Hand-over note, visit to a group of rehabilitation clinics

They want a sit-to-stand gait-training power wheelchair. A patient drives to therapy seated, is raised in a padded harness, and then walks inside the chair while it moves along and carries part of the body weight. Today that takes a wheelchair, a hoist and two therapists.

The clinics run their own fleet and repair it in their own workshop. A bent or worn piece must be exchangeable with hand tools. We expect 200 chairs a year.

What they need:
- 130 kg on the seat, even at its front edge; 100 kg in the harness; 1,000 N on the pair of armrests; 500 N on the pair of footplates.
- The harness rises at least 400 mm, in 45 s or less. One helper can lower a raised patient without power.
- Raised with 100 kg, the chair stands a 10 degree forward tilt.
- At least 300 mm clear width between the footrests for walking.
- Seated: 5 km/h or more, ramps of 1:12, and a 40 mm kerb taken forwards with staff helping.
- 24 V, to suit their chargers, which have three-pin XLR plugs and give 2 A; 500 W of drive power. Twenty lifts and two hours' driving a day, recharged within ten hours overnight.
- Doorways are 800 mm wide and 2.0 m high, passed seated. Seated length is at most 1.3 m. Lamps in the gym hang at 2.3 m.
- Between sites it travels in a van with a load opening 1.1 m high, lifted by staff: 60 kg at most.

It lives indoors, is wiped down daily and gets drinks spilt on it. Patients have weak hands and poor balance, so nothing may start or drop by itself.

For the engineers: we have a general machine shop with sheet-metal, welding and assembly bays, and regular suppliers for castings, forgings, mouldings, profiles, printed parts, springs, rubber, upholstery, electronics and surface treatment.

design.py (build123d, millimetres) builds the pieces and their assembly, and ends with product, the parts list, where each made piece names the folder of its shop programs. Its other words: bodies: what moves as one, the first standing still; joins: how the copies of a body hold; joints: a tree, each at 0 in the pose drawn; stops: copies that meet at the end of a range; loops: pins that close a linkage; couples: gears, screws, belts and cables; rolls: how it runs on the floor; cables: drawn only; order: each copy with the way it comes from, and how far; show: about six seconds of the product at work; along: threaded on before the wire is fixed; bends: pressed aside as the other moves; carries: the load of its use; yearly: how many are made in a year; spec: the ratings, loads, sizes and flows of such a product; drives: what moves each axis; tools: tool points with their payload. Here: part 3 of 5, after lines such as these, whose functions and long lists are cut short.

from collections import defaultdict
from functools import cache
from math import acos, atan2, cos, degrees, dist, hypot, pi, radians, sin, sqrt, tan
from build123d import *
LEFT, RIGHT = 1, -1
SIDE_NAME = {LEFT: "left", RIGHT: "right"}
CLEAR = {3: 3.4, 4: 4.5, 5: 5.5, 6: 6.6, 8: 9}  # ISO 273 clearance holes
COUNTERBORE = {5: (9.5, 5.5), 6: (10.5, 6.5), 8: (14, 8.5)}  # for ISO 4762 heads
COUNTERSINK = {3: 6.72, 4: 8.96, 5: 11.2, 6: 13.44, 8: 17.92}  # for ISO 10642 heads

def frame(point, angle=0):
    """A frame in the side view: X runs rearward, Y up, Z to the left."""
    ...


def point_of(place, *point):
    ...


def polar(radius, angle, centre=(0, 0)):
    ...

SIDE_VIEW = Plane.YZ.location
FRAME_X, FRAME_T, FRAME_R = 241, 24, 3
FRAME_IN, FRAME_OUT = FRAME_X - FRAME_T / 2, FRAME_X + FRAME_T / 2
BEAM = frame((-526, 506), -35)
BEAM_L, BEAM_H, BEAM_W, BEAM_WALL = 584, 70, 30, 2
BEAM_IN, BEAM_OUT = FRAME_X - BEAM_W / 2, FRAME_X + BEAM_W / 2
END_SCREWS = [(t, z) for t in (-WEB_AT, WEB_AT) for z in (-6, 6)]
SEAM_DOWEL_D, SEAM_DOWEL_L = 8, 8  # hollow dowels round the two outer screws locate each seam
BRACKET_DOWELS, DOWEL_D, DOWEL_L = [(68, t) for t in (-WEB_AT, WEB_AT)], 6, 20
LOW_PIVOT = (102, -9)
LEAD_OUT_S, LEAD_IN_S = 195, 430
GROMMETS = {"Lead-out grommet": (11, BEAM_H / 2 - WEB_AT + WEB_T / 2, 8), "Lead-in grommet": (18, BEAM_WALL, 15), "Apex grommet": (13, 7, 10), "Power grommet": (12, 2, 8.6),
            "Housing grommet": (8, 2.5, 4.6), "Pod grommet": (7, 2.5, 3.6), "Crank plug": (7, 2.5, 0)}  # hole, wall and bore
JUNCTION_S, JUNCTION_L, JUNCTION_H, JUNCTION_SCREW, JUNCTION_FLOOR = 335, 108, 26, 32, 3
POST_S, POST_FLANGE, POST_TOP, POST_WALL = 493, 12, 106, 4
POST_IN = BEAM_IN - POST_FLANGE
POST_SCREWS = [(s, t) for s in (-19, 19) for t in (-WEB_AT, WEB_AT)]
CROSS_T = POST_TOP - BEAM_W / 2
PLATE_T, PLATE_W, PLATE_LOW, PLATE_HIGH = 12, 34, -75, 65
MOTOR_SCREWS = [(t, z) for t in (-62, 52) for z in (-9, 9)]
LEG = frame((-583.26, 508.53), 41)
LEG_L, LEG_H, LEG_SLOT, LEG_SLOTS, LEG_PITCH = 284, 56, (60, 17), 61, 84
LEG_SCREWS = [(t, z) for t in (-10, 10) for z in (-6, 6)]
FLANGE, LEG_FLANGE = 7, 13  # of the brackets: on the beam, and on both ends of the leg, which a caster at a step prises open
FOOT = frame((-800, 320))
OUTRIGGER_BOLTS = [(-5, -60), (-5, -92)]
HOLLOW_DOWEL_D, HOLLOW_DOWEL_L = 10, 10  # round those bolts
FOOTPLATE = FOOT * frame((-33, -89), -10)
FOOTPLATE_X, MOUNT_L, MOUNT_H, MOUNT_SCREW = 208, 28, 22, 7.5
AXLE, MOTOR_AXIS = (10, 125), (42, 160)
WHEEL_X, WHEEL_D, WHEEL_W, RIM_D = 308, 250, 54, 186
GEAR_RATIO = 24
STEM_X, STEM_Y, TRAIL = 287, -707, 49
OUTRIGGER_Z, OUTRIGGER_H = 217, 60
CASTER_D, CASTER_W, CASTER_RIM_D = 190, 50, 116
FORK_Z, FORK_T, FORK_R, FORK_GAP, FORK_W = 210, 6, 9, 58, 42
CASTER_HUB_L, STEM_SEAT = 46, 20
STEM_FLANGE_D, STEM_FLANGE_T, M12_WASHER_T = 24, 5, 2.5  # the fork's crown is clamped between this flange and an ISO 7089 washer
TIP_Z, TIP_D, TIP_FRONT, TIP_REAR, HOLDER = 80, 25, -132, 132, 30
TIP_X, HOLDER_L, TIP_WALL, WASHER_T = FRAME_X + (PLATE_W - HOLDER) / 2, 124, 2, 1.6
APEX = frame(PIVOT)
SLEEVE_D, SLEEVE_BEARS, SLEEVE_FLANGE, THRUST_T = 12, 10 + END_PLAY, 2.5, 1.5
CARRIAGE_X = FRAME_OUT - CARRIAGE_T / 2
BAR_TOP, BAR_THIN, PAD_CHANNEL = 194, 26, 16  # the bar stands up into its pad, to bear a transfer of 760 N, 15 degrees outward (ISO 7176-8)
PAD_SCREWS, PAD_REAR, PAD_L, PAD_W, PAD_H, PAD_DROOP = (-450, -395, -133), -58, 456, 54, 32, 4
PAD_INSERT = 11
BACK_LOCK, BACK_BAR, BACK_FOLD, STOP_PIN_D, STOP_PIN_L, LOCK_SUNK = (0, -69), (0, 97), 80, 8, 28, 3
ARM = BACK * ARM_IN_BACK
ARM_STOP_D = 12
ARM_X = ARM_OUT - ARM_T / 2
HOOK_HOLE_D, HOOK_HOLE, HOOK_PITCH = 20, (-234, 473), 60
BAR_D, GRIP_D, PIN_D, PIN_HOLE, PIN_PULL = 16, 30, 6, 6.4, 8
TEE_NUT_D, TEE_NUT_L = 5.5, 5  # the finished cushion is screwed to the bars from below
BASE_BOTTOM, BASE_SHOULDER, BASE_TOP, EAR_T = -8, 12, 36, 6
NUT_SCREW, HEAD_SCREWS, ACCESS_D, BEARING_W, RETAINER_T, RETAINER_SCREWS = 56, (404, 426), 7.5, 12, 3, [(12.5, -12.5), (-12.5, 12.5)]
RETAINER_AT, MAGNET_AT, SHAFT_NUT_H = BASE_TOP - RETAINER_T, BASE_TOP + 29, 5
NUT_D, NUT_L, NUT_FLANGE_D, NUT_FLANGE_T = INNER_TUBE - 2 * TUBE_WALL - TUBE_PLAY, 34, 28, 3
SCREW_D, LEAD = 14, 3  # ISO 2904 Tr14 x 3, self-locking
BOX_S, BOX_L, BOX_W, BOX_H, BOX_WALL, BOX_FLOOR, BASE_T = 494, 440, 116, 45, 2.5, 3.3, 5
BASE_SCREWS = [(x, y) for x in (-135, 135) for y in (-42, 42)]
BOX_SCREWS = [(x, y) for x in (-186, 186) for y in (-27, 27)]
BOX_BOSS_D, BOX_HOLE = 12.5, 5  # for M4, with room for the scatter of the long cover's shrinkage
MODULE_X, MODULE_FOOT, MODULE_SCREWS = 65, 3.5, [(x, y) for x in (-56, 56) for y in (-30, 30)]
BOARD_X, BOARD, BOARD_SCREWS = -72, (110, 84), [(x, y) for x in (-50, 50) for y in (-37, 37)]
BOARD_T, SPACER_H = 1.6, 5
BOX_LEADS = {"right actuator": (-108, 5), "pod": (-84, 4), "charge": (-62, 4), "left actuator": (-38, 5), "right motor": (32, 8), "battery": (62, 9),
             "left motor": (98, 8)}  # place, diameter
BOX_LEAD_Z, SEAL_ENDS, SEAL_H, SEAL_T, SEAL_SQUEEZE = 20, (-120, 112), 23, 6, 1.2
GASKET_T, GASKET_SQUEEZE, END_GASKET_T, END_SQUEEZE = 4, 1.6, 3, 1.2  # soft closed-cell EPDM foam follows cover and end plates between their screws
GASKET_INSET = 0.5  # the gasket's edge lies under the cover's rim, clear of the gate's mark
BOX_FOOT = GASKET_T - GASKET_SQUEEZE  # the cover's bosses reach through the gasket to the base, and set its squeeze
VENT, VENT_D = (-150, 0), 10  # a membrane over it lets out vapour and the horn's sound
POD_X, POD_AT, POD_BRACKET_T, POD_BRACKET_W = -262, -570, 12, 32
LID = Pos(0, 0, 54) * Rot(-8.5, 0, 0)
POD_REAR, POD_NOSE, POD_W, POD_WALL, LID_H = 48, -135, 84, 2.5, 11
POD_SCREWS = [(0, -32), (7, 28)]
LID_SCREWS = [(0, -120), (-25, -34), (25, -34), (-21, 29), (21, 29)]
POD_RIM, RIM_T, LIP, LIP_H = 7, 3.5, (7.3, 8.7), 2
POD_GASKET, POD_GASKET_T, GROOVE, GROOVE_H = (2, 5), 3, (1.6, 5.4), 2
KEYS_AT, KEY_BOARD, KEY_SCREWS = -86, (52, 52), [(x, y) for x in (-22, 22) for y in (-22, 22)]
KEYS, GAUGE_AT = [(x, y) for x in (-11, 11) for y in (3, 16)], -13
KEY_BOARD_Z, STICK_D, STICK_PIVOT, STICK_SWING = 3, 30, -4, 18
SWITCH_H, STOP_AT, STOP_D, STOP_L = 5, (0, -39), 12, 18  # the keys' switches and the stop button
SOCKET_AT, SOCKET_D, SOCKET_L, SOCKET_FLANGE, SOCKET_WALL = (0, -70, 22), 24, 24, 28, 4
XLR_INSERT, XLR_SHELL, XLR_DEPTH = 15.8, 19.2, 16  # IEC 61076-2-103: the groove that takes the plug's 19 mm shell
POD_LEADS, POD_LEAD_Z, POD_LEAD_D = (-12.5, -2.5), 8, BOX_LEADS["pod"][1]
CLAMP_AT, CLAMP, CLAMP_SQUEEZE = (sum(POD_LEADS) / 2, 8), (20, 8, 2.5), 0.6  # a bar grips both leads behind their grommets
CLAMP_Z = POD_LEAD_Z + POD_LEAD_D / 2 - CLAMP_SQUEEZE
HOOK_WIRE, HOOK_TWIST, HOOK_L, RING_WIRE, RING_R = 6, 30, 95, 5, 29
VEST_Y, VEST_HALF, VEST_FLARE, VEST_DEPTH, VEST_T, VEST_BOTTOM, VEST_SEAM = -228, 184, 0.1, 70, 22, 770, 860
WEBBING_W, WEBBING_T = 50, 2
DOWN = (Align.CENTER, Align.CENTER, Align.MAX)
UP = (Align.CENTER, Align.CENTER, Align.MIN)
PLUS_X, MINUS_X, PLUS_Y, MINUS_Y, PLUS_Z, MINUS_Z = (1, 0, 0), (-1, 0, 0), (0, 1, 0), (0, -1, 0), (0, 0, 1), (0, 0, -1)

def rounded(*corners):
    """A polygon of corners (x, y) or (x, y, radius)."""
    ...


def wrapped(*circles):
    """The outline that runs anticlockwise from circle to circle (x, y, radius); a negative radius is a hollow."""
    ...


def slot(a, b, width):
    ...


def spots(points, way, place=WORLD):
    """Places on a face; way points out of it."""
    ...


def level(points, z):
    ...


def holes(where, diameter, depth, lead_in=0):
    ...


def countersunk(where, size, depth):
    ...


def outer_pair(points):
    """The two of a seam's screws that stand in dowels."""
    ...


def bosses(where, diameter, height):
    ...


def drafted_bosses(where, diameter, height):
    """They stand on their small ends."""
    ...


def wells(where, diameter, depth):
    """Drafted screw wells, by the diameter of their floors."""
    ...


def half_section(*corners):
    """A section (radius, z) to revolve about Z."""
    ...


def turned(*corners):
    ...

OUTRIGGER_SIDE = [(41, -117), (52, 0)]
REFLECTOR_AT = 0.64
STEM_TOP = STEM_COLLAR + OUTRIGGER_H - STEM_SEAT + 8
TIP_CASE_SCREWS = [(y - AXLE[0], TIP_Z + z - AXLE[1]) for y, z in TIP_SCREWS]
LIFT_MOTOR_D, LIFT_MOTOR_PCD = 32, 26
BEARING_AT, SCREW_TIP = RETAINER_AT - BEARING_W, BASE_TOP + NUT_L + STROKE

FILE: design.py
def make_controller_base():
    with BuildPart() as base:
        with BuildSketch():
            RectangleRounded(BOX_L, BOX_W, 12)
        extrude(amount=BASE_T)
        countersunk(spots(level(BASE_SCREWS, BASE_T), PLUS_Z), 4, BASE_T)
        holes(spots(level(BOX_SCREWS + [(MODULE_X + x, y) for x, y in MODULE_SCREWS], BASE_T), PLUS_Z), 4, BASE_T)
        holes(spots([(BOARD_X + x, y, BASE_T) for x, y in BOARD_SCREWS], PLUS_Z), 3, BASE_T)
    return base.part


def make_cover_gasket():
    with BuildPart() as gasket:
        with BuildSketch():
            RectangleRounded(BOX_L - 2 * GASKET_INSET, BOX_W - 2 * GASKET_INSET, 12 - GASKET_INSET)
            RectangleRounded(2 * BOX_SCREWS[-1][0] - 20, BOX_W - 16, 6, mode=Mode.SUBTRACT)
            with Locations(*BOX_SCREWS):
                Circle(BOX_BOSS_D / 2 + 0.5, mode=Mode.SUBTRACT)
        extrude(amount=GASKET_T)
    return gasket.part


def controller_hull(inset=0):
    with BuildPart() as hull:
        for z, x, y in ((0, 0, 0), (BOX_H - 16 - inset / 2, 3, 2), (BOX_H - inset, 22 - inset / 2, 12 - inset / 2)):
            with BuildSketch(Plane.XY.offset(z)):
                RectangleRounded(BOX_L - 2 * (x + inset), BOX_W - 2 * (y + inset), 12 - inset)
        loft(ruled=True)
    return hull.part


def make_controller_cover():
    """It lifts off the leads, which stay in their seal."""
    (first, last), notch = SEAL_ENDS, SEAL_H + GASKET_SQUEEZE - SEAL_SQUEEZE
    tops = spots(level(BOX_SCREWS, BOX_H), PLUS_Z)
    with BuildPart() as cover:
        add(controller_hull())
        add(controller_hull(BOX_WALL), mode=Mode.SUBTRACT)
        drafted_bosses([Pos(*p, -BOX_FOOT) for p in BOX_SCREWS], BOX_BOSS_D, BOX_FOOT + BOX_H - 1)
        holes(tops, BOX_HOLE, BOX_FOOT + BOX_H)
        wells(tops, 8, BOX_H - BOX_FLOOR)
        extrude(Plane.XZ.offset(-BOX_W / 2) * rounded((first - 0.4, 0), (last + 0.4, 0), (last, notch, 2), (first, notch, 2)), amount=SEAL_T, dir=MINUS_Y, mode=Mode.SUBTRACT)
        holes([Pos(*VENT, BOX_H)], VENT_D, BOX_WALL)
    return cover.part


def make_vent_patch():
    with BuildPart() as patch:
        Cylinder(VENT_D + 1, 0.8, align=UP)
    return patch.part


def make_lead_seal():
    """The leads are pushed in through the slits, and gripped."""
    first, last = SEAL_ENDS
    with BuildPart() as seal:
        with BuildSketch():
            add(rounded((first, 0), (last, 0), (last, SEAL_H, 2), (first, SEAL_H, 2)))
            for x, d in BOX_LEADS.values():
                with Locations((x, BOX_LEAD_Z - BASE_T - GASKET_T)):
                    Circle(d / 2 - 0.2, mode=Mode.SUBTRACT)
                    Rectangle(0.8, SEAL_H, align=(Align.CENTER, Align.MIN), mode=Mode.SUBTRACT)
        extrude(amount=SEAL_T)
    return seal.part


def make_drive_module():
    with BuildPart() as module:
        Box(124, 72, MODULE_FOOT, align=UP)
        Box(100, 72, 30, align=UP)
        fillet(module.edges().group_by(Axis.Z)[-1], 3)
        holes(spots(level(MODULE_SCREWS, MODULE_FOOT), PLUS_Z), CLEAR[4], MODULE_FOOT)
    return module.part


def bare_board(size, screws, hole):
    with BuildPart() as board:
        with BuildSketch():
            Rectangle(*size)
            with Locations(*screws):
                Circle(hole / 2, mode=Mode.SUBTRACT)
        extrude(amount=BOARD_T)
    return board.part


def make_control_board():
    return bare_board(BOARD, BOARD_SCREWS, 3.2)


def make_key_board():
    return bare_board(KEY_BOARD, KEY_SCREWS, 3.2)


# Joystick pod

def make_pod_bracket():
    """In the pod's frame, with Z = 0 on its underside."""
    bar, half = -CARRIAGE_X - POD_X, POD_BRACKET_W / 2
    with BuildPart() as bracket:
        with BuildSketch():
            add(rounded((-14, -60, 8), (14, -60, 8), (14, 40, 30), (bar + half, 80, 30), (bar + half, 230, 8), (bar - half, 230, 8), (bar - half, 90, 30), (-14, 50, 30)))
            with Locations(*POD_SCREWS, *[(bar, a - POD_AT) for a in PAD_SCREWS[:2]]):
                Circle(CLEAR[5] / 2, mode=Mode.SUBTRACT)
        extrude(amount=POD_BRACKET_T)
    return bracket.part


def pod_plan(nose, width, radius, inset=0, rear=POD_REAR):
    w = width / 2 - inset
    return rounded((-w, nose + inset, radius - inset), (w, nose + inset, radius - inset), (w - 4, rear - inset, 0.85 * radius - inset), (4 - w, rear - inset, 0.85 * radius - inset))


def pod_band(outer, inner):
    """A band round the lid's seam, between two insets."""
    return pod_plan(POD_NOSE, POD_W, 32, outer) - pod_plan(POD_NOSE, POD_W, 32, inner)


def pod_hull(inset):
    sections = [Pos(0, 0, inset) * pod_plan(-66, 56, 20, inset, POD_REAR - 2), Pos(0, 0, 20) * Rot(-4, 0, 0) * pod_plan(-88, 72, 26, inset), LID * Pos(0, 0, -13) * pod_plan(-120, 81, 31, inset), LID * pod_plan(POD_NOSE, POD_W, 32, inset)]
    return Solid.make_loft([s.outer_wire() for s in sections])


def make_pod_body():
    hull, room = pod_hull(0), pod_hull(POD_WALL + 0.5)
    socket, recess, saddle = spots([SOCKET_AT], MINUS_Y), SOCKET_FLANGE + 2, POD_LEAD_Z - POD_LEAD_D / 2
    port = lambda inset: Plane.XZ.offset(inset - POD_REAR) * slot(*[(x, POD_LEAD_Z) for x in POD_LEADS], 14.5 - 2 * inset)
    with BuildPart() as core:
        add(room)
        extrude(LID * pod_band(0, POD_RIM), amount=RIM_T, both=True, mode=Mode.SUBTRACT)
        extrude(port(POD_WALL), amount=14, dir=MINUS_Y)
        holes(spots(level(POD_SCREWS, 14), PLUS_Z), 12, 14)
        holes(spots(level(LID_SCREWS, 0), PLUS_Z, LID), 10, 60)
        holes([socket[0] * Pos(0, 0, 40)], recess + 2 * POD_WALL, 40 + SOCKET_WALL)
        with Locations(CLAMP_AT):
            Box(*CLAMP[:2], saddle, align=UP, mode=Mode.SUBTRACT)
            Box(5.8, CLAMP[1], CLAMP_Z, align=UP, mode=Mode.SUBTRACT)
    with BuildPart() as body:
        add(hull)
        extrude(port(0), amount=12, dir=MINUS_Y)
        extrude(port(0), amount=1, dir=PLUS_Y, mode=Mode.SUBTRACT)  # a flat seat for the grommets
        add(core.part, mode=Mode.SUBTRACT)
        holes(spots(level(POD_SCREWS, 0), MINUS_Z), 3.4, 11.5)
        holes(spots(level(LID_SCREWS, 0), PLUS_Z, LID), 3.2, 8)
        holes(spots(level(LID_SCREWS, -7), PLUS_Z, LID), 6.5, 60)
        holes([socket[0] * Pos(0, 0, 40)], recess, 40)
        holes(socket, SOCKET_D + 0.5, SOCKET_WALL + 2)
        holes(spots([(x, POD_REAR, POD_LEAD_Z) for x in POD_LEADS], PLUS_Y), GROMMETS["Pod grommet"][0], POD_WALL)
        holes([Pos(*CLAMP_AT, CLAMP_Z)], 2.3, 7)
    return body.part


def make_lead_clamp():
    with BuildPart() as bar:
        with BuildSketch():
            RectangleRounded(*CLAMP[:2], 2)
            Circle(1.6, mode=Mode.SUBTRACT)
        extrude(amount=CLAMP[2])
    return bar.part


def make_pod_gasket():
    with BuildPart() as gasket:
        extrude(pod_band(*POD_GASKET), amount=POD_GASKET_T)
    return gasket.part


def make_pod_lid():
    ceiling = LID_H - POD_WALL
    with BuildPart() as lid:
        extrude(pod_plan(POD_NOSE, POD_W, 32), amount=LID_H)
        fillet(lid.edges().group_by(Axis.Z)[-1], 7)
        with BuildPart(mode=Mode.SUBTRACT) as room:
            extrude(pod_plan(POD_NOSE, POD_W, 32, POD_WALL), amount=ceiling)
            fillet(room.edges().group_by(Axis.Z)[-1], 4.5)
        extrude(pod_band(POD_WALL / 2, LIP[1]), amount=RIM_T)
        extrude(pod_band(*LIP), amount=-LIP_H)
        extrude(pod_band(*GROOVE), amount=GROOVE_H, mode=Mode.SUBTRACT)
        bosses([Pos(*p) for p in LID_SCREWS], 7.5, ceiling)
        bosses([Pos(x, KEYS_AT + y, KEY_BOARD_Z) for x, y in KEY_SCREWS], 6.5, ceiling - KEY_BOARD_Z)
        holes(spots(level(LID_SCREWS, 0), MINUS_Z), 2.3, 9.5)
        holes(spots([(x, KEYS_AT + y, KEY_BOARD_Z) for x, y in KEY_SCREWS], MINUS_Z), 2.3, 7)
        holes([Pos(0, 0, LID_H)], STICK_D + 0.5, POD_WALL)
        holes([Pos(x, KEYS_AT + y, LID_H) for x, y in KEYS], 11.5, POD_WALL)
        holes([Pos(*STOP_AT, LID_H)], STOP_D + 0.5, POD_WALL)
        extrude(Pos(0, KEYS_AT + GAUGE_AT, LID_H) * slot((-13, 0), (13, 0), 6), amount=-POD_WALL, mode=Mode.SUBTRACT)
    return lid.part


def make_keypad():
    with BuildPart() as keypad:
        with BuildSketch():
            RectangleRounded(54, 62, 14)
        extrude(amount=0.6)
        bosses([Pos(*p) for p in KEYS], 7, 1.8)
        stem = LID_H - KEY_BOARD_Z - SWITCH_H - 0.2  # it ends just above the switch
        bosses([Pos(*p, -stem) for p in KEYS], 5, stem)
    return keypad.part


def make_stop_button():
    """Z = 0 lies on the lid."""
    return turned((0, -STOP_L), (STOP_D / 2, -STOP_L), (STOP_D / 2, 0), (8.5, 0), (8.5, 2), (7, 2), (7, 5, 2), (0, 5))


def make_stop_nut():
    return make_nut(STOP_D, 14, -2)


def make_joystick_base():
    """In the lid's frame."""
    with BuildPart() as base:
        revolve(half_section((0, -24), (13, -24), (13, -2), (STICK_D / 2, -2), (STICK_D / 2, LID_H), (23, LID_H), (23, LID_H + 2), (0, LID_H + 2)))
        revolve(half_section((0, STICK_PIVOT), (4, STICK_PIVOT), (4 + (LID_H + 2 - STICK_PIVOT) * tan(radians(STICK_SWING)), LID_H + 2), (0, LID_H + 2)), mode=Mode.SUBTRACT)
        with Locations((0, 0, STICK_PIVOT)):
            Sphere(8.05, mode=Mode.SUBTRACT)
    return base.part


def make_joystick_boot():
    folds = [(23, 2), (16, 5), (23, 8), (15, 11), (21, 14), (13, 17)]
    return turned(*folds, (2.6, 17), (2.6, 16), (12.5, 16), *[(r - 3, z) for r, z in folds[-2::-1]])


def make_joystick_nut():
    return make_nut(STICK_D, 36, -5)


def make_socket_nut():
    return make_nut(SOCKET_D, 27, -3)


def make_joystick_lever():
    with BuildPart() as lever:
        Sphere(8)
        revolve(half_section((0, 0), (2.5, 0), (2.5, 36), (22, 36, 1), (10, 44, 8), (10.5, 55), (10, 69, 5), (0, 69)))
    return lever.part


def make_charge_socket():
    """Three-pin XLR; Z = 0 lies on the pod."""
    face = 2
    with BuildPart() as socket:
        revolve(half_section((0, -SOCKET_L), (SOCKET_D / 2, -SOCKET_L), (SOCKET_D / 2, 0), (SOCKET_FLANGE / 2, 0), (SOCKET_FLANGE / 2, face), (XLR_SHELL / 2, face, 0.5), (XLR_SHELL / 2, face - XLR_DEPTH),
                             (XLR_INSERT / 2, face - XLR_DEPTH), (XLR_INSERT / 2, face - 1, 0.5), (0, face - 1)))
        holes([Pos(*polar(4, 90 * k), face - 1) for k in (0, 2, 3)], 2.5, 12)
    return socket.part


# Harness. Its pieces lie in the chair's own frame; the left ones are drawn.

HOOK_Y, HOOK_AXIS_Z = point_of(ARM, *HOOK_HOLE)
HOOK_TOP = HOOK_AXIS_Z - 4
HOOK_EYE, HOOK_BOWL = (0, -14, 14), (0, 21 - HOOK_L, 21)
RING_TOP, RING_H = HOOK_TOP - HOOK_L + 6, 42
RING_BAR = RING_TOP - RING_H


def wire_along(path, diameter):
    with BuildPart() as wire:
        with BuildSketch(Plane(path @ 0, z_dir=path % 0)):
            Circle(diameter / 2)
        sweep(path=path)
    return wire.part


def hook_edges():
    """Its origin is the middle of the wire at the top; the last edge is the gate."""
    return (Plane.XZ * wrapped(HOOK_EYE, HOOK_BOWL)).edges().sort_by(Axis.X)


def make_snap_hook():
    return wire_along(Wire(hook_edges()[:-1]), HOOK_WIRE)


def make_hook_gate():
    return wire_along(hook_edges()[-1], HOOK_WIRE)


def make_d_ring():
    half = RING_R + 2
    return wire_along(Plane.XZ * rounded((-half, -RING_H, 5), (half, -RING_H, 5), (half, 0, RING_R), (-half, 0, RING_R)).outer_wire(), RING_WIRE)


def on_vest(angle, z, out=0):
    """A point on the vest's middle surface, or out from it, with its directions along and out; 0 is the back, 180 the front."""
    def at(a, height):
        radius = (sin(radians(a)) ** 4 + cos(radians(a)) ** 4) ** -0.25
        return Vector((VEST_HALF + VEST_FLARE * (height - VEST_BOTTOM)) * radius * sin(radians(a)), VEST_Y + VEST_DEPTH * radius * cos(radians(a)), height)

    along = (at(angle + 0.5, z) - at(angle - 0.5, z)).normalized()
    normal = (at(angle, z + 1) - at(angle, z)).cross(along).normalized()
    return at(angle, z) + normal * out, along, normal


VEST_ROWS = [(4, 845, 0.6), (13, 900, 0.9), (23, 970, 1), (32, 1034, 1), (40, 1048, 1), (49, 1034, 1), (60, 975, 1), (74, 945, 1), (90, 940, 1), (106, 945, 1), (121, 958, 1), (138, 972, 1), (148, 950, 1),
             (156, 905, 0.9), (162, 860, 0.6)]  # angle, top edge, fullness
FRONT_STRAP, REAR_STRAP, CHEST_AT = 138, 40, (157, 850)


@cache
def make_vest_left():
    with BuildPart() as vest:
        sections = []
        for angle, top, full in VEST_ROWS:
            bottom, _, normal = on_vest(angle, VEST_BOTTOM)
            rise = on_vest(angle, VEST_BOTTOM + 1)[0] - bottom
            h, seam = VEST_T / 2 * full, min(VEST_SEAM, (VEST_BOTTOM + top) / 2 + 10)
            half = [(0.75 * h, VEST_BOTTOM + 7), (h, (VEST_BOTTOM + seam) / 2), (0.6 * h, seam), (h, (seam + top) / 2), (0.8 * h, top - 8)]
            points = [bottom + normal * n + rise * (z - VEST_BOTTOM) for n, z in [(0, VEST_BOTTOM), *half, (0, top), *[(-n, z) for n, z in half[::-1]]]]
            sections.append(Face(Wire([Edge.make_spline(points, periodic=True, parameters=[0, 0.5, 1.7, 2.9, 4.1, 5.3, 5.8, 6.3, 7.5, 8.7, 9.9, 11.1, 11.6])])))
        loft(sections)
    return vest.part


def make_vest_right():
    return mirror(make_vest_left(), Plane.YZ)


def webbing(stations, smooth=False):
    """A band through stations (middle point, direction of its width, and its thickness where it is padded)."""
    sections = []
    for k, (point, across, *padded) in enumerate(stations):
        run = Vector(stations[min(k + 1, len(stations) - 1)][0]) - Vector(stations[max(k - 1, 0)][0])
        across = Vector(across).normalized()
        out = across.cross(run).normalized() * max([WEBBING_T, *padded])
        sections.append(Wire.make_polygon([Vector(point) + across * (i * WEBBING_W / 2) + out * (j / 2) for i, j in ((-1, -1), (1, -1), (1, 1), (-1, 1))]))
    with BuildPart() as band:
        add(Solid.make_loft(sections, ruled=not smooth))
    return band.part


OUTSIDE = VEST_T / 2 + WEBBING_T / 2
BELT_BUCKLE_Z, BELT_BUCKLE_H = 800, 68


def down_vest(angle, heights, out=OUTSIDE):
    return [(point, along * (1 if angle < 90 else -1)) for point, along, _ in (on_vest(angle, z, out) for z in heights)]


@cache
def make_shoulder_strap_left():
    bend = RING_WIRE / 2 + WEBBING_T / 2 + 0.05
    over_ring = [(bend, -4), *[polar(bend, a) for a in range(0, 181, 30)], (-bend, -4)]
    return webbing(down_vest(REAR_STRAP, (830, 1045, 1050)) + [((ARM_X, HOOK_Y + y, RING_BAR + z), PLUS_X) for y, z in over_ring] + down_vest(FRONT_STRAP, (980, 975, BELT_BUCKLE_Z + 10)))


def make_shoulder_strap_right():
    return mirror(make_shoulder_strap_left(), Plane.YZ)


def make_vest_patch():
    """Webbing inside the vest's rear peak, box-stitched to the shoulder strap. Z points away from the vest, and Y up."""
    with BuildPart() as patch:
        with BuildSketch():
            RectangleRounded(WEBBING_W - 6, 90, 4)
        extrude(amount=WEBBING_T)
        with Locations((0, 0, WEBBING_T)):
            with GridLocations(0, 20, 1, 5):
                Box(WEBBING_W - 12, 1, 0.6, align=DOWN, mode=Mode.SUBTRACT)
    return patch.part


def make_ladder_buckle():
    """Z points away from the vest, and Y up."""
    with BuildPart() as buckle:
        with BuildSketch():
            RectangleRounded(58, 52, 5)
            with GridLocations(0, 15, 1, 3):
                Rectangle(51, 8, mode=Mode.SUBTRACT)
        extrude(amount=6)
        extrude(Pos(0, 0, 3) * rounded((-24, 26), (24, 26), (0, 44, 8)), amount=3)  # the thumb tab
    return buckle.part


def make_belt_buckle():
    with BuildPart() as buckle:
        with BuildSketch():
            RectangleRounded(48, BELT_BUCKLE_H, 6)
        extrude(amount=24)
        fillet(buckle.edges().group_by(Axis.Z)[-1], 4)
    return buckle.part


def make_buckle_eye():
    """The shoulder strap is sewn into it."""
    with BuildPart() as eye:
        with BuildSketch(Plane.XY.offset(2)):
            with Locations((0, BELT_BUCKLE_H / 2)):
                add(rounded((-15, 0), (15, 0), (25, 12, 8), (25, 26, 6), (-25, 26, 6), (-25, 12, 8)))
            with Locations((0, BELT_BUCKLE_H / 2 + 16)):
                SlotOverall(38, 8, mode=Mode.SUBTRACT)
        extrude(amount=2.5)
    return eye.part


def make_belt_tongue():
    """The leg loop is adjusted in its case, and its blade clicks into the buckle."""
    with BuildPart() as tongue:
        with BuildSketch(Plane.XZ.offset(BELT_BUCKLE_H / 2 + 5)):
            with Locations((0, 9)):
                RectangleRounded(WEBBING_W + 11, 18, 3)
                Rectangle(WEBBING_W + 7, 15, mode=Mode.SUBTRACT)
        extrude(amount=22)
        with Locations((0, -BELT_BUCKLE_H / 2 - 3, 0)):
            Box(22, 6, 1.5, align=UP)
    return tongue.part


def make_buckle_button():
    with BuildPart() as button:
        with Locations((0, -BELT_BUCKLE_H / 2 - 1.5, 15)):
            Box(34, 3, 10)
    return button.part


def make_chest_buckle():
    with BuildPart() as buckle:
        with BuildSketch():
            RectangleRounded(40, 56, 7)
            with GridLocations(0, 56, 1, 2):
                SlotOverall(20, 14, mode=Mode.SUBTRACT)
            with GridLocations(26, 0, 2, 1):
                Rectangle(4, 36, mode=Mode.SUBTRACT)
        extrude(amount=12)
    return buckle.part


def make_waist_belt():
    half = (0, 12, 24, 34, 44, 54, 66, 78, 90, 102, 114, 126, 136, 146, 158)
    stations = [on_vest(a, VEST_BOTTOM + 12, OUTSIDE) for a in [-a for a in half[:0:-1]] + list(half)]
    return webbing([(point, along.cross(normal)) for point, along, normal in stations], smooth=True)


def make_belt_tail():
    """The free end of the waist belt, which hangs down."""
    return webbing([((0, 0, 0), PLUS_X), ((0, -30, 0), PLUS_X), ((0, -100, 6), PLUS_X), ((0, -190, 2), PLUS_X)], smooth=True)


@cache
def make_leg_loop_left():
    """From the belt buckle round the thigh to the back of the waist belt; its padded middle hangs over the seat."""
    start, along, _ = on_vest(FRONT_STRAP, BELT_BUCKLE_Z - BELT_BUCKLE_H / 2, OUTSIDE + 5)
    end, across, _ = on_vest(24, VEST_BOTTOM + 12, OUTSIDE + WEBBING_T)
    path = Edge.make_spline([start, (152, -325, 690), (158, -420, 625), (140, -440, 556), (104, -300, 528), (84, -195, 560), (82, -156, 680), end], tangents=[MINUS_Z, PLUS_Z])
    return webbing([(path @ (k / 24), Vector(PLUS_X) + (-along - PLUS_X) * max(0, 1 - k / 5) + (across - PLUS_X) * max(0, k / 4 - 5), min(10, 3 * (k - 3), 3 * (20 - k))) for k in range(25)], smooth=True)


def make_leg_loop_right():
    return mirror(make_leg_loop_left(), Plane.YZ)


# Standard parts

PITCH = {3: 0.5, 4: 0.7, 5: 0.8, 6: 1, 8: 1.25, 10: 1.5, 12: 1.75, 24: 1, 30: 1.5}
CAP_HEAD = {3: (5.5, 2.5), 4: (7, 3), 5: (8.5, 4), 6: (10, 5), 8: (13, 6)}
BUTTON_HEAD = {3: (5.7, 1.65, 2), 4: (7.6, 2.2, 2.5), 5: (9.5, 2.75, 3), 6: (10.5, 3.3, 4), 8: (14, 4.4, 5)}


@cache
def make_screw(name):
    standard, size = name.split()
    d, length = map(float, size.lstrip("M").split("x"))
    r, tip = d / 2, min(0.6, 0.12 * d)
    shank = [(0, -length), (r - tip, -length), (r, tip - length)]
    if standard == "ISO4762":
        (head, key), top = CAP_HEAD[d], d
        outline = [(r, 0), (head / 2, 0), (head / 2, 0.9 * d), (head / 2 - 0.1 * d, d)]
    elif standard == "ISO7380":
        head, top, key = BUTTON_HEAD[d]
        outline = [(r, 0), (head / 2, 0), (head / 2, 0.15 * top), (0.38 * head, 0.7 * top), (0.65 * key, top)]
    elif standard == "ISO10642":
        key, top = BUTTON_HEAD[d][2], 0
        outline = [(r, r - COUNTERSINK[d] / 2), (COUNTERSINK[d] / 2, 0)]
    elif standard == "ISO4026":
        key, top, outline = d / 2, 0, [(r, 0)]
    else:
        key, top = 0.6 * d, 0.83 * d
        shank, outline = [(0, -length), (0.3, -length), (r, 0.8 * d - length)], [(r, 0), (0.95 * d, 0), (0.95 * d, 0.48 * d), (0.62 * d, top)]
    with BuildPart() as screw:
        revolve(half_section(*shank, *outline, (0, top)))
        with BuildSketch(Plane.XY.offset(top)):
            RegularPolygon(key / 2, 6, major_radius=False)
        extrude(amount=-0.4 * d, mode=Mode.SUBTRACT)
    return screw.part


def make_lock_nut(d, flats, height, total):
    with BuildPart() as nut:
        with BuildSketch():
            RegularPolygon(flats / 2, 6, major_radius=False)
        extrude(amount=height)
        with Locations((0, 0, height)):
            Cone(0.47 * flats, 0.4 * flats, total - height, align=UP)
        holes([Pos(0, 0, total)], d, total)
    return nut.part


def make_dowel(d, length):
    return turned((0, 0), (d / 2 - 0.6, 0), (d / 2, 0.6), (d / 2, length - 0.6), (d / 2 - 0.6, length), (0, length))


def make_nut(d, flats, height):
    with BuildPart() as nut:
        with BuildSketch():
            RegularPolygon(flats / 2, 6, major_radius=False)
            Circle(d / 2, mode=Mode.SUBTRACT)
        extrude(amount=height)
    return nut.part


# What each piece is

ANODISED, BRIGHT, DARK, BLUE = (f"{colour} anodised aluminium" for colour in ("#6b6870", "#9b9a98", "#222326", "#1f4796"))
BLACK = "#222326 plastic"
ALU, SHEET_ALU, TUBE_ALU = "aluminium 6061-T6", "aluminium 5052-H32", "aluminium 6063-T6"
MADE = {
    (ALU, ANODISED): ["Rear beam left", "Rear beam right", "Cross beam", "Post", "Motor plate", "Apex bracket left", "Apex bracket right", "Front leg", "Foot bracket left", "Foot bracket right",
                      "Foot bar", "Footplate mount", "Outrigger left", "Outrigger right", "Balance rod", "Hinge block left", "Hinge block right",
                      "Upright left", "Upright right", "Overhead arm left", "Overhead arm right", "Top bar", "Back bar", "Seat rail left", "Seat rail right", "Seat standoff",
                      "Seat link", "Seat bracket left", "Seat bracket right"],
    (ALU, "aluminium"): ["Stem spacer", "Axle spacer", "Hub spacer", "Beam insert", "Actuator base", "Link spine"],
    (ALU, DARK): ["Actuator head", "Pod bracket"],
    ("aluminium 7075-T6", ANODISED): ["Pivot bar", "Seat bar", "Carriage plate left", "Carriage plate right"],
    (TUBE_ALU, BRIGHT): ["Link tube", "Outer tube", "Inner tube"],
    (TUBE_ALU, BLUE): ["Battery case"],
    (SHEET_ALU, BLUE): ["Battery end"],
    (SHEET_ALU, "#d3d5d8 paint"): ["Caster fork"],
    (SHEET_ALU, DARK): ["Controller base"],
    (SHEET_ALU, "#222326 paint"): ["Mudguard bracket"],
    ("structural steel S355", "zinc steel"): ["Front bridge", "Rear bridge", "Bearing retainer", "Anti-tip tube"],
    ("mild steel S235", "zinc steel"): ["Anti-tip holder", "Anti-tip plate"],
    ("alloy steel 42CrMo4", "zinc steel"): ["Link stud", "Lower stud", "Upper stud", "Caster stem", "Caster axle", "Pivot sleeve", "Fold sleeve", "Roller sleeve"],
    ("steel C45", "blackened steel"): ["Lift gear"],
    ("acetal (POM)", BLACK): ["Piston", "Anti-tip roller"],
    ("ABS", BLACK): ["Mudguard left", "Mudguard right", "Link cover", "Housing outer left", "Housing outer right", "Housing inner left", "Housing inner right", "Controller cover"],
    ("acrylic", BLACK): ["Apex cap"],
    ("PA12", BLACK): ["Tube collar", "Pod body", "Pod lid", "Lead clamp"],
    ("PA6-GF30", "#3c4046 plastic"): ["Footplate left", "Footplate right"],
    ("ABS", "#2f6fd8 plastic"): ["Junction cover"],
    ("foam", "#2a2a2c foam"): ["Seat foam", "Back foam", "Top grip", "Pod gasket", "Cover gasket", "End gasket"],
    ("rubber", "black rubber"): ["Lead seal"],
    ("fabric", "#1d1f24 fabric"): ["Seat cover", "Seat hem", "Seat lining", "Back cover", "Back panel", "Back strap"],
    ("plywood", "plywood"): ["Seat board"],
    ("FR4", "green"): ["Control board", "Key board"],
}
pieces = {name: {"folder": name.lower().replace(" ", "_").replace("-", "_"), "material": material, "finish": finish} for (material, finish), names in MADE.items() for name in names}


def female(d, start, end):
    return {"male": False, "d": d, "pitch": PITCH[d], "from": list(start), "to": list(end)}


def male(d, start, end):
    return {**female(d, start, end), "male": True}


def bought(name, sold_as, material, finish, grams=None, **more):
    pieces[name] = {"bought": sold_as, "material": material, "finish": finish, **({"grams": grams} if grams else {}), **more}


def gear_case_threads(side):
    face = frame(AXLE).inverse() * BEAM * Pos(BEAM_L + PLATE_T, 0)
    return ([female(6, *[(*point_of(face, s, t), side * (FRAME_X + z)) for s in (0, 12)]) for t, z in MOTOR_SCREWS]
            + [female(6, *[(*p, side * (TIP_X + HOLDER / 2 - deep)) for deep in (0, 13)]) for p in TIP_CASE_SCREWS])


GEARMOTOR = "brushless motor 24 V 250 W with Hall sensors, gearbox 24:1 and spring brake 24 V 0.3 A"

HARNESS = "padded gait-training harness for 100 kg, with 50 mm webbing, rings, buckles and leg loops"
HOOK = "snap hook DIN 5299 C, 100 mm, with sprung gate"
LIFT_MOTOR = "planetary gear motor 32 mm, 24 V 60 W, 51:1, 160 rpm, 2.2 N m at 2.5 A, 3 N m at 3.5 A, with Hall encoder"
LEAD_SCREW = "lead screw Tr14 x 3 with machined ends and bronze nut"
PACK = "lithium-ion pack 7S6P 25.2 V 15 Ah with protection board, thermistor and 40 A fuse"
PLUNGER = "spring plunger M10 with hardened 6 mm pin and pull ring"
LOCK_PLUNGER = "spring plunger M12 with hardened 8 mm pin and pull ring"
CONNECTORS = {"Inline": "7 poles, 5 A", "Small": "3 poles, 4 A", "Motor": "3 poles of 30 A and 7 of 2 A", "Battery": "2 poles, 50 A"}
JOYSTICK = "Hall joystick module 5 V, self-centring, IP65"
for side, hand in SIDE_NAME.items():
    bought(f"Gear case {hand}", GEARMOTOR, "aluminium A380", "#b4b8ba paint", 820, threads=gear_case_threads(side))
    bought(f"Vest {hand}", HARNESS, "foam", "#9aa1a8 fabric", 230)
    bought(f"Shoulder strap {hand}", HARNESS, "fabric", "#3a3f45 fabric", 90)
    bought(f"Leg loop {hand}", HARNESS, "fabric", "#2b2f35 fabric", 70)
bought("Drive stator", GEARMOTOR, "copper", "copper", 560)
bought("Drive rotor", GEARMOTOR, "steel C45", "steel", 480)
bought("Output shaft", GEARMOTOR, "steel C45", "steel", 520, threads=[male(12, (0, 0, 336), (0, 0, 317.5))])
bought("Brake coil", GEARMOTOR, "mild steel S235", "zinc steel", 260)
bought("Brake cover", GEARMOTOR, "ABS", BLACK, 35)
bought("Brake lever", GEARMOTOR, "PA6", "#d8262a plastic", 10)
bought("Drive rim", "wheelchair drive wheel 10 inch, 17 mm keyed bore", "aluminium A380", "#1c1c1e paint", 520)
bought("Rim face", "wheelchair drive wheel 10 inch, 17 mm keyed bore", "aluminium A380", "#dcdcdc paint", 230)
bought("Drive tyre", "wheelchair drive wheel 10 inch, 17 mm keyed bore", "rubber", "#2c2c2d rubber", 700)
bought("Hub cap", "hub cap 48 mm", "ABS", "chrome", 6)
bought("Caster rim", "caster wheel 190 x 50 for 608 bearings", "aluminium A380", "#dcdcdc paint", 260)
bought("Caster tyre", "caster wheel 190 x 50 for 608 bearings", "rubber", "#2f3234 rubber", 480)
bought("Stem cap", "domed plug for a 28 mm bore", "HDPE", BLACK, 3)
bought("Reflector", "self-adhesive reflector 84 x 30", "acrylic", "#f03a30 plastic", 4)
bought("Tube plug", "ribbed plug for tube 25 x 2", "HDPE", BLACK, 3)
bought("Clamp knob", "knob 26 mm with steel stud M5 x 10", "PA6", BLACK, 9, threads=[male(5, (0, 0, 0), (0, 0, -10))])
bought("Leg strap", "hook-and-loop strap 20 mm", "fabric", "#2b2f33 fabric", 4)
bought("Cable strap", "hook-and-loop cable strap 14 mm", "fabric", "#2b2f33 fabric", 1.5)
bought("Armrest strap", "hook-and-loop cable strap 8 mm", "fabric", "#2b2f33 fabric", 1)
bought("Key strap", "hook-and-loop strap 50 mm", "fabric", "#2b2f33 fabric", 3)
bought("Crank key", "cranked hexagon key 4 mm, 40 mm throw", "alloy steel 42CrMo4", "zinc steel")
bought("Arm pad", "wheelchair arm pad 456 x 54, moulded polyurethane on a steel strip", "PA6", "#2a2a2b plastic", 320, threads=[female(5, (a, PAD_CHANNEL, 0), (a, PAD_CHANNEL + PAD_INSERT, 0)) for a in PAD_SCREWS])
bought("Plunger body", PLUNGER, "stainless steel 304", "stainless steel", 16, threads=[male(10, (0, 0, 0), (0, 0, -12))])
bought("Plunger pin", PLUNGER, "stainless steel 420", "stainless steel", 10)
bought("Lock plunger body", LOCK_PLUNGER, "stainless steel 304", "stainless steel", 24, threads=[male(12, (0, 0, 0), (0, 0, -12))])
bought("Lock plunger pin", LOCK_PLUNGER, "stainless steel 420", "stainless steel", 18)
bought("Lock bush", "hardened bush DIN 179 A 8.2 x 15 x 12", "bearing steel 100Cr6", "steel")
bought("Zip", "sew-in nylon zip 320 mm", "fabric", "#1d1f24 fabric", 6)
bought("Tee nut", "pronged tee nut M4 x 6", "mild steel S235", "zinc steel", threads=[female(4, (0, 0, -TEE_NUT_L), (0, 0, 1))])
bought("Staple", "upholstery staple 10 x 6", "mild steel S235", "zinc steel")
bought("Strap tape", "sew-on hook-and-loop tape 48 x 100, both halves", "fabric", "#1d1f24 fabric", 4)
bought("Pivot bush", "flanged plain bush 14 x 16 x 12, steel-backed PTFE", "phosphor bronze", "bronze", 5)
bought("Cover spacer", "steel spacer 4.3 x 6 x 5", "mild steel S235", "zinc steel")
bought("Friction washer", "polyurethane washer 8.2 x 20 x 2", "rubber", "black rubber")
bought("Roller washer", "ISO 7093 washer 6.4 x 18 x 1.6", "mild steel S235", "zinc steel")
bought("Stop washer", "ISO 7093 washer 6.4 x 18 x 1.6", "mild steel S235", "zinc steel")
bought("Hollow dowel", "hollow dowel 10 x 8.2 x 10", "steel C45", "steel")
bought("Seam dowel", "hollow dowel 8 x 6.3 x 8", "steel C45", "steel")
for name, size in {"Arm stop pin": (ARM_STOP_D, STOP_PIN_L), "Stop pin": (STOP_PIN_D, STOP_PIN_L), "Footplate pin": (8, 70), "Bracket dowel": (DOWEL_D, DOWEL_L)}.items():
    bought(name, "ISO 8734 hardened dowel {} m6 x {}".format(*size), "bearing steel 100Cr6", "steel")
bought("Seat link bush", "plain bush 12 x 14 x 10, steel-backed PTFE", "phosphor bronze", "bronze", 3)
bought("Thrust washer", "thrust washer 12 x 22 x 1.5, polymer", "acetal (POM)", BLACK, 1)
bought("Fold washer", "thrust washer 16 x 26 x 1.5, polymer", "acetal (POM)", BLACK, 1)
bought("Pivot washer", "ISO 7093 washer 8.4 x 24 x 2", "mild steel S235", "zinc steel", 6)
bought("Board spacer", "nylon spacer 3.2 x 6 x 5", "PA6", "white plastic", 0.2)
bought("Screw bearing inner", "double-row angular ball bearing 3000, 10 x 26 x 12", "bearing steel 100Cr6", "steel", 9)
bought("Screw bearing outer", "double-row angular ball bearing 3000, 10 x 26 x 12", "bearing steel 100Cr6", "steel", 17)
bought("Lead screw", LEAD_SCREW, "steel C45", "steel", 325,
       threads=[{**male(10, (0, 0, BEARING_AT - SHAFT_NUT_H - 1), (0, 0, BEARING_AT)), "pitch": 0.75}, female(6, (0, 0, SCREW_TIP), (0, 0, SCREW_TIP - 13))])
bought("Lead nut", LEAD_SCREW, "phosphor bronze", "bronze", 105,
       threads=[female(3, *[(*polar(r, 90 * k), NUT_SCREW - BASE_TOP) for r in (NUT_D / 2, SCREW_D / 2 + 0.1)]) for k in range(4)])
bought("Lift motor", LIFT_MOTOR, "mild steel S235", "zinc steel", 420, threads=[female(3, (0, s * LIFT_MOTOR_PCD / 2, 0), (0, s * LIFT_MOTOR_PCD / 2, 7)) for s in (-1, 1)])
bought("Lift motor shaft", LIFT_MOTOR, "steel C45", "steel", 16)
bought("Limit strip", "flexible sensor strip 5 V with two Hall limit switches", "PET", "#b87a1e plastic", 3)
for kind, poles in CONNECTORS.items():
    for half in ("plug", "socket"):
        bought(f"{kind} {half}", f"keyed waterproof inline plug and socket, {poles}", "PA6", BLACK)
bought("Cell block", PACK, "steel DC01", "#c03cc8 plastic", 1950)
bought("Cell holder", PACK, "ABS", BLACK, 120)
bought("Protection board", PACK, "FR4", "green", 90)
bought("Pack pad", "self-adhesive foam strip 20 x 10", "foam", "#303030 foam", 4)
bought("Drive module", "two-channel brushless wheelchair drive module 24 V, 2 x 30 A peak, with main relay", "aluminium A380", "aluminium", 330)
bought("Vent patch", "self-adhesive waterproof vent membrane 22 mm", "fabric", "white fabric", 0.3)
bought("Keypad", "self-adhesive silicone keymat with four keys and a gauge window", "silicone", "#45484d rubber", 4)
bought("Stop button", "latching push switch M12, sealed, 30 V 2 A, with plugged lead", "PA6", "#d8262a plastic", 6, threads=[male(STOP_D, (0, 0, 0), (0, 0, -STOP_L))])
bought("Stop nut", "panel nut M12", "brass C360", "brass", 1, threads=[female(STOP_D, (0, 0, 0), (0, 0, -2))])
bought("Joystick base", JOYSTICK, "PA6", BLACK, 32, threads=[male(STICK_D, (0, 0, LID_H), (0, 0, -2))])
bought("Joystick boot", JOYSTICK, "rubber", "black rubber", 6)
bought("Joystick nut", "plastic lock nut M30 x 1.5", "PA6", BLACK, 2.4, threads=[female(STICK_D, (0, 0, 0), (0, 0, -5))])
bought("Joystick lever", JOYSTICK, "PA6", BLACK, 20)
bought("Charge socket", "XLR panel socket M24 x 1, 3 poles, 50 V 5 A, IP65 with its panel seal", "PA6", BLACK, 16, threads=[male(SOCKET_D, (0, 0, 0), (0, 0, -SOCKET_L))])
bought("Socket nut", "panel nut M24 x 1", "brass C360", "brass", 4.5, threads=[female(SOCKET_D, (0, 0, 0), (0, 0, -3))])
GROMMET_KINDS = {"Power grommet": "slide-in sealing grommet", "Housing grommet": "strain-relief grommet, moulded on its lead,", "Pod grommet": "sealing grommet", "Crank plug": "blanking plug"}
for name, (hole, wall, _) in GROMMETS.items():
    bought(name, f"rubber {GROMMET_KINDS.get(name, 'cable grommet')} for a {hole} mm hole, {wall:g} mm long", "rubber", "black rubber")
bought("Snap hook", HOOK, "stainless steel 316", "stainless steel", 39)
bought("Hook gate", HOOK, "stainless steel 316", "stainless steel", 13)
bought("D ring", HARNESS, "stainless steel 316", "stainless steel", 28)
bought("Ladder buckle", HARNESS, "mild steel S235", "#2a2c30 paint", 40)
bought("Belt buckle", HARNESS, "ABS", "#4c5056 plastic", 80)
bought("Buckle eye", HARNESS, "mild steel S235", "chrome", 15)
bought("Belt tongue", HARNESS, "ABS", "#2a2c30 plastic", 25)
bought("Buckle button", HARNESS, "ABS", "#e0402a plastic", 2)
bought("Chest buckle", HARNESS, "acetal (POM)", BLACK, 18)
bought("Vest patch", HARNESS, "fabric", "#7f868d fabric", 4)
bought("Belt tail", HARNESS, "fabric", "#2b2f35 fabric", 14)
bought("Waist belt", HARNESS, "fabric", "#2b2f35 fabric", 70)
for name, size in {"Stem bearing inner": "BEARING 6001", "Stem bearing outer": "BEARING 6001", "Hub bearing inner": "BEARING 608", "Hub bearing outer": "BEARING 608", "Nut M12": "ISO7040 M12",
                   "Nut M6": "ISO7040 M6", "Washer M12": "ISO7089 M12", "Washer M5": "ISO7089 M5", "Knob nut": "ISO4032 M5", "Magnet": "MAGNET 6x3",
                   "Shaft nut": "ISO4035 M10x0.75"}.items():
    pieces[name] = {"bought": size}


# Where each copy lies, what it moves with, and the order of assembly. Every screw in metal without a lock nut takes medium threadlocker.

places, bodies, order, joins = defaultdict(list), defaultdict(list, base=[]), [], []
SCREW_NAMES = {"ISO4762": "Cap screw", "ISO7380": "Button screw", "ISO10642": "Countersunk screw", "ISO4026": "Set screw", "TAPPING": "Tapping screw"}
steps = [order]


def copies(name, where, body):
    names = []
    for place in where if isinstance(where, list) else [where]:
        places[name].append(place)
        names.append(f"{name}-{len(places[name])}")
    bodies[body] += names
    return names


def step(names, way, travel, **more):
    steps[-1].append({"put": names, "from": [round(v, 5) for v in way], "travel": travel, **more})
    return names[0] if len(names) == 1 else names


def put(name, where, body, way=PLUS_Z, travel=40, **more):
    return step(copies(name, where, body), way, travel, **more)


def bring(name, where, body, *moves):
    steps[-1].append({"put": copies(name, where, body), "path": [list(move) for move in moves]})


def toward(place, way):
    return tuple((place * Pos(*way)).position - place.position)


def screws(size, where, body, brought=None):
    """Screws that stand on the places given and come in along their own axes; between the side frames they are first brought in sideways."""
    standard, thread = size.split()
    name, axis, travel = f"{SCREW_NAMES[standard]} {thread}", toward(where[0], PLUS_Z), float(thread.split("x")[1]) + 0.5
    pieces[name] = {"bought": size, "finish": "zinc steel"}
    if brought:
        bring(name, where, body, Vector(axis) * (travel + 25), brought)
    else:
        put(name, where, body, axis, travel)


def begin(group):
    steps.append([])
    steps[-2].append({"group": group, "steps": steps[-1]})


def finish(way, travel, **more):
    steps.pop()
    step(["@" + steps[-1][-1]["group"]], way, travel, **more)


def join(kind, first, *others):
    joins.extend([first, other, kind] for other in others)


class Side:
    """One side of the chair. Sizes are given as for the left, with Z the distance from the middle."""

    def __init__(self, sign):
        self.sign, self.name, self.out, self.inward = sign, SIDE_NAME[sign], (sign, 0, 0), (-sign, 0, 0)

    def at(self, place, x=0):
        return SIDE_VIEW * place * Pos(0, 0, self.sign * x)

    def facing(self, place, x=0):
        """The same, with Z pointing outward."""
        return self.at(place, x) * Rot(0, 90 - 90 * self.sign, 0)

    def spots(self, place, points, way):
        flip = lambda p: (p[0], p[1], self.sign * p[2])
        return spots([flip(p) for p in points], flip(way), SIDE_VIEW * place)

    def spot(self, place, point, way=PLUS_Z):
        return self.spots(place, [point], way)[0]

    def way(self, place, way):
        return toward(SIDE_VIEW * place, way)

    def point(self, place, point, x):
        return list((SIDE_VIEW * place * Pos(*point, self.sign * x)).position)


SIDES = [Side(LEFT), Side(RIGHT)]
joints, stops, loops, couples, drives, bends, named = [], [], [], [], [], [], {}


def joint(name, kind, on, moves, at, axis=PLUS_X, **more):
    joints.append({"name": name, "type": kind, "on": on, "moves": moves, "at": list(at), "axis": list(axis), **more})


def loop(first, second, at, **more):
    loops.append({"between": [first, second], "at": at, "axis": list(PLUS_X), **more})


def bearing(name, place, outer_body, inner_body, way, travel=30):
    outer, inner = copies(f"{name} outer", place, outer_body) + copies(f"{name} inner", place, inner_body)
    step([outer, inner], way, travel)
    return outer, inner


def plunger(name, place, body, kind="Plunger"):
    """A ring pin on a slide of its own."""
    barrel, pin = copies(f"{kind} body", place, body) + copies(f"{kind} pin", place, name)
    axis = toward(place, PLUS_Z)
    step([barrel, pin], axis, 24)
    joint(name, "slide", body, name, place.position, axis, range=[0, PIN_PULL], holds_by=[barrel, pin])  # by the unit's own spring
    stops.extend({"joint": name, "at": end, "between": [barrel, pin]} for end in (0, PIN_PULL))
    return pin


def sleeve_pivot(side, place, point, face_x, body, screw, name="Pivot sleeve"):
    """A pivot sleeve and its screw; face_x is the face that takes its spigot."""
    top = side.spot(place, (*point, face_x + THRUST_T + SLEEVE_BEARS + SLEEVE_FLANGE))
    put(name, top, body, side.out, 26)
    screws(screw, [top], body)


def thrust_washer(side, place, point, face_x, body, name="Thrust washer"):
    put(name, side.spot(place, (*point, face_x)), body, side.out, 5)


def grommet(name, place, wall):
    join("snap", wall, put(name, place, "base", toward(place, PLUS_Z), GROMMETS[name][1] + 2))


def seam_dowels(piece, where):
    """They are pressed half way into the tapped piece of a seam."""
    join("press", piece, *put("Seam dowel", [place * Pos(0, 0, -SEAM_DOWEL_L / 2) for place in where], "base", toward(where[0], PLUS_Z), SEAM_DOWEL_L))


def build_beam(side):
    """The gearmotor goes on first, while a driver reaches its screws."""
    begin(f"{side.name} beam")
    beam = put(f"Rear beam {side.name}", side.at(BEAM, FRAME_X), "base", side.out)
    insert = put("Beam insert", side.spot(BEAM, (*LOW_PIVOT, BEAM_IN)), "base", side.out)
    join("press", insert, beam, put("Pivot bush", side.spot(BEAM, (*LOW_PIVOT, BEAM_OUT)), "base", side.out), put("Pivot bush", side.spot(BEAM, (*LOW_PIVOT, BEAM_IN), MINUS_Z), "base", side.inward))
    join("press", beam, *put("Bracket dowel", side.spots(BEAM, level(BRACKET_DOWELS, BEAM_IN + DOWEL_L / 2), MINUS_Z), "base", side.inward, DOWEL_L))
    for s, way in ((0, MINUS_X), (BEAM_L, PLUS_X)):
        seam_dowels(beam, side.spots(BEAM, [(s, t, FRAME_X + z) for t, z in outer_pair(END_SCREWS)], way))
    grommet("Lead-out grommet", side.spot(BEAM, (LEAD_OUT_S, -BEAM_H / 2, FRAME_X), MINUS_Y), beam)
    grommet("Lead-in grommet", side.spot(BEAM, (LEAD_IN_S, 0, BEAM_IN), MINUS_Z), beam)
    put("Motor plate", side.at(BEAM, FRAME_X) * Plane((BEAM_L, 0, 0), x_dir=PLUS_Y, z_dir=PLUS_X).location, "base", side.way(BEAM, PLUS_X))
    screws("ISO4762 M6x22", side.spots(BEAM, [(BEAM_L + PLATE_T - COUNTERBORE[6][1], t, FRAME_X + z) for t, z in END_SCREWS], PLUS_X), "base")
    build_gearmotor(side)
    finish(side.out, 120)


def build_side_frame(side):
    hand = side.name
    post = side.facing(BEAM * Pos(POST_S, 0), POST_IN)
    seam_dowels("Cross beam-1", side.spots(BEAM, [(POST_S + s, CROSS_T + t, POST_IN) for s, t in outer_pair(END_SCREWS)], PLUS_Z))
    put("Post", post, "base", side.out)
    screws("ISO4762 M6x50", side.spots(BEAM, [(POST_S + s, CROSS_T + t, BEAM_OUT - COUNTERBORE[6][1]) for s, t in END_SCREWS], PLUS_Z), "base")
    build_beam(side)
    screws("ISO4762 M6x22", side.spots(BEAM, [(POST_S + s, t, POST_IN) for s, t in POST_SCREWS], MINUS_Z), "base")
    named[hand, "apex"] = apex = put(f"Apex bracket {hand}", side.at(APEX, FRAME_X), "base", side.way(BEAM, MINUS_X))
    bring("Cap screw M6x22", side.spots(BEAM, [(-FLANGE, t, FRAME_X + z) for t, z in END_SCREWS], MINUS_X), "base",
          Vector(side.way(BEAM, MINUS_X)) * 22.5, Vector(side.way(BEAM, PLUS_Y)) * 2, Vector(side.out) * 40)
    if side.sign == RIGHT:
        grommet("Apex grommet", side.spot(BEAM, (-FLANGE, 0, FRAME_X), MINUS_X), apex)
    join("glue", apex, put("Apex cap", side.spot(APEX, (0, 0, FRAME_IN), MINUS_Z), "base", side.inward, 10))
    begin(f"{hand} leg")
    leg = put("Front leg", side.at(LEG, FRAME_X) * Rot(90 - 90 * side.sign, 0, 0), "base")
    for s, way in ((0, PLUS_X), (-LEG_L, MINUS_X)):
        seam_dowels(leg, side.spots(LEG, [(s, t, FRAME_X + z) for t, z in outer_pair(LEG_SCREWS)], way))
    finish(side.way(LEG, MINUS_X), 40)
    screws("ISO4762 M6x25", side.spots(LEG, [(LEG_FLANGE, t, FRAME_X + z) for t, z in LEG_SCREWS], PLUS_X), "base")
    join("tie", leg, put("Leg strap", side.at(LEG * Pos(-247 if side.sign == RIGHT else -155, 0), FRAME_X), "base", in_place="wound"))
    named[hand, "foot"] = put(f"Foot bracket {hand}", side.at(FOOT, FRAME_X), "base", side.way(LEG, MINUS_X))
    screws("ISO4762 M6x25", side.spots(LEG, [(-LEG_L - LEG_FLANGE, t, FRAME_X + z) for t, z in LEG_SCREWS], MINUS_X), "base")
    named[hand, "mount"] = put("Footplate mount", side.at(FOOTPLATE, FOOTPLATE_X) * Rot(90 - 90 * side.sign, 0, 0), "base", side.way(FOOTPLATE, MINUS_X))
    screws("ISO4762 M6x28", side.spots(FOOTPLATE, [(s * MOUNT_SCREW, 0, FRAME_OUT - COUNTERBORE[6][1]) for s in (-1, 1)], PLUS_Z), "base")
    put("Junction cover", side.at(BEAM * Pos(JUNCTION_S, BEAM_H / 2), FRAME_X), "base", side.way(BEAM, PLUS_Y))
    screws("TAPPING 3.5x9.5", side.spots(BEAM, [(JUNCTION_S + s, BEAM_H / 2 + JUNCTION_FLOOR, FRAME_X) for s in (-JUNCTION_SCREW, JUNCTION_SCREW)], PLUS_Y), "base")


def build_footplate(side):
    name = f"{side.name} footplate"
    named[side.name, "footplate"] = plate = put(f"Footplate {side.name}", side.at(FOOTPLATE, FOOTPLATE_X), name, side.way(FOOTPLATE, MINUS_Y), 60)
    washer, _ = put("Friction washer", [side.spot(FOOTPLATE, (s * MOUNT_L / 2, 0, FOOTPLATE_X), (s, 0, 0)) for s in (-1, 1)], "base", side.way(FOOTPLATE, PLUS_Y), 25)
    join("press", named[side.name, "mount"], put("Footplate pin", side.spot(FOOTPLATE, (-35, 0, FOOTPLATE_X), PLUS_X), "base", side.way(FOOTPLATE, MINUS_X), 75))
    axis = side.way(FOOTPLATE, (side.sign, 0, 0))
    joint(name, "hinge", "base", name, side.point(FOOTPLATE, (0, 0), FOOTPLATE_X), axis, range=[0, 101], holds_by=[washer, plate])
    stops.append({"joint": name, "at": 0, "between": [plate, named[side.name, "foot"]]})


def build_caster(side):
    hand, swivel, wheel = side.name, f"{side.name} caster", f"{side.name} caster wheel"
    stem = Pos(side.sign * STEM_X, STEM_Y, 0)
    join("press", named[hand, "foot"], *put("Hollow dowel", side.spots(FOOT, level(OUTRIGGER_BOLTS, FRAME_OUT - HOLLOW_DOWEL_L / 2), PLUS_Z), "base", side.out, 10))
    arm = put(f"Outrigger {hand}", Pos(side.sign * FRAME_OUT, STEM_Y, OUTRIGGER_Z), "base", side.out)
    screws("ISO4762 M8x30", side.spots(FOOT, level(OUTRIGGER_BOLTS, FRAME_IN + COUNTERBORE[8][1]), MINUS_Z), "base", brought=(0, 0, 400))
    (x0, y0), (x1, y1) = OUTRIGGER_SIDE
    face = Plane((side.sign * (FRAME_OUT + x0 + REFLECTOR_AT * (x1 - x0)), STEM_Y + y0 + REFLECTOR_AT * (y1 - y0), OUTRIGGER_Z + OUTRIGGER_H / 2), x_dir=(side.sign * (x1 - x0), y1 - y0, 0), z_dir=(side.sign * (y1 - y0), x0 - x1, 0))
    join("glue", arm, put("Reflector", face.location, "base", side.out))
    lower, _ = bearing("Stem bearing", stem * Pos(0, 0, OUTRIGGER_Z), "base", swivel, MINUS_Z)
    put("Stem spacer", stem * Pos(0, 0, OUTRIGGER_Z + 8), swivel, PLUS_Z, 60)
    upper, _ = bearing("Stem bearing", stem * Pos(0, 0, OUTRIGGER_Z + OUTRIGGER_H - STEM_SEAT), "base", swivel, PLUS_Z)
    join("press", arm, lower, upper)
    begin(swivel)
    put("Caster fork", stem * Pos(0, 0, FORK_Z), swivel)
    put("Caster stem", stem * Pos(0, 0, FORK_Z), swivel)
    under = stem * Pos(0, 0, FORK_Z - FORK_T) * Rot(180, 0, 0)
    put("Washer M12", under, swivel, MINUS_Z, 20)
    put("Nut M12", under * Pos(0, 0, M12_WASHER_T), swivel, MINUS_Z, 20)
    axle = stem * Pos(0, -TRAIL, CASTER_D / 2)
    along = lambda x, way=PLUS_X: axle * Plane((x, 0, 0), z_dir=way).location
    begin(wheel)
    rim, tyre = step(copies("Caster rim", along(0), wheel) + copies("Caster tyre", along(0), wheel), PLUS_Z, 40)
    first, _ = bearing("Hub bearing", along(-CASTER_HUB_L / 2), wheel, swivel, MINUS_X)
    put("Hub spacer", along(7 - CASTER_HUB_L / 2), swivel, PLUS_X, 50)
    second, _ = bearing("Hub bearing", along(CASTER_HUB_L / 2 - 7), wheel, swivel, PLUS_X)
    join("press", rim, first, second)
    put("Axle spacer", along(CASTER_HUB_L / 2), swivel, PLUS_X, 10)
    put("Axle spacer", along(-CASTER_HUB_L / 2, MINUS_X), swivel, MINUS_X, 10)
    finish((0, -0.6, -0.8), 140)
    put("Caster axle", along(0), swivel, PLUS_X, 75)
    for way in (PLUS_X, MINUS_X):
        put("Washer M5", along(way[0] * (FORK_GAP / 2 + FORK_T), way), swivel, way, 5)
        screws("ISO7380 M5x10", [along(way[0] * (FORK_GAP / 2 + FORK_T + 1), way)], swivel)
    finish(MINUS_Z, 80)
    put("Nut M12", stem * Pos(0, 0, FORK_Z + STEM_TOP), swivel, PLUS_Z, 25)
    join("press", arm, put("Stem cap", stem * Pos(0, 0, OUTRIGGER_Z + OUTRIGGER_H), "base", PLUS_Z, 15))
    joint(swivel, "hinge", "base", swivel, (stem * Pos(0, 0, FORK_Z)).position, PLUS_Z)
    joint(wheel, "hinge", swivel, wheel, axle.position)
    named[hand, "caster tyre"] = tyre


def build_gearmotor(side):
    hand, wheel, rotor = side.name, f"{side.name} wheel", f"{side.name} rotor"
    axle, motor = frame(AXLE), frame(MOTOR_AXIS)
    case, stator, spindle, shaft, *_ = unit = (copies(f"Gear case {hand}", side.at(axle), "base") + copies("Drive stator", side.facing(motor), "base") + copies("Drive rotor", side.facing(motor), rotor)
                                               + copies("Output shaft", side.facing(axle), wheel) + copies("Brake coil", side.facing(motor), "base") + copies("Brake cover", side.facing(motor), "base")
                                               + copies("Brake lever", side.facing(motor * Rot(0, 0, 0 if side.sign == LEFT else 90)), "base"))
    step(unit, side.way(BEAM, PLUS_X), 60)
    screws("ISO4762 M6x22", side.spots(BEAM, [(BEAM_L, t, FRAME_X + z) for t, z in MOTOR_SCREWS], MINUS_X), "base")
    joint(wheel, "hinge", "base", wheel, side.point(axle, (0, 0), WHEEL_X))
    joint(rotor, "hinge", "base", rotor, side.point(motor, (0, 0), FRAME_X))
    couples.append({"follows": rotor, "drive": wheel, "ratio": -GEAR_RATIO, "between": [spindle, shaft], "unit": True})
    drives.append({"joint": wheel, "by": [stator, spindle], "rated": 17, "peak": 38, "speed": 760, "brake": True})
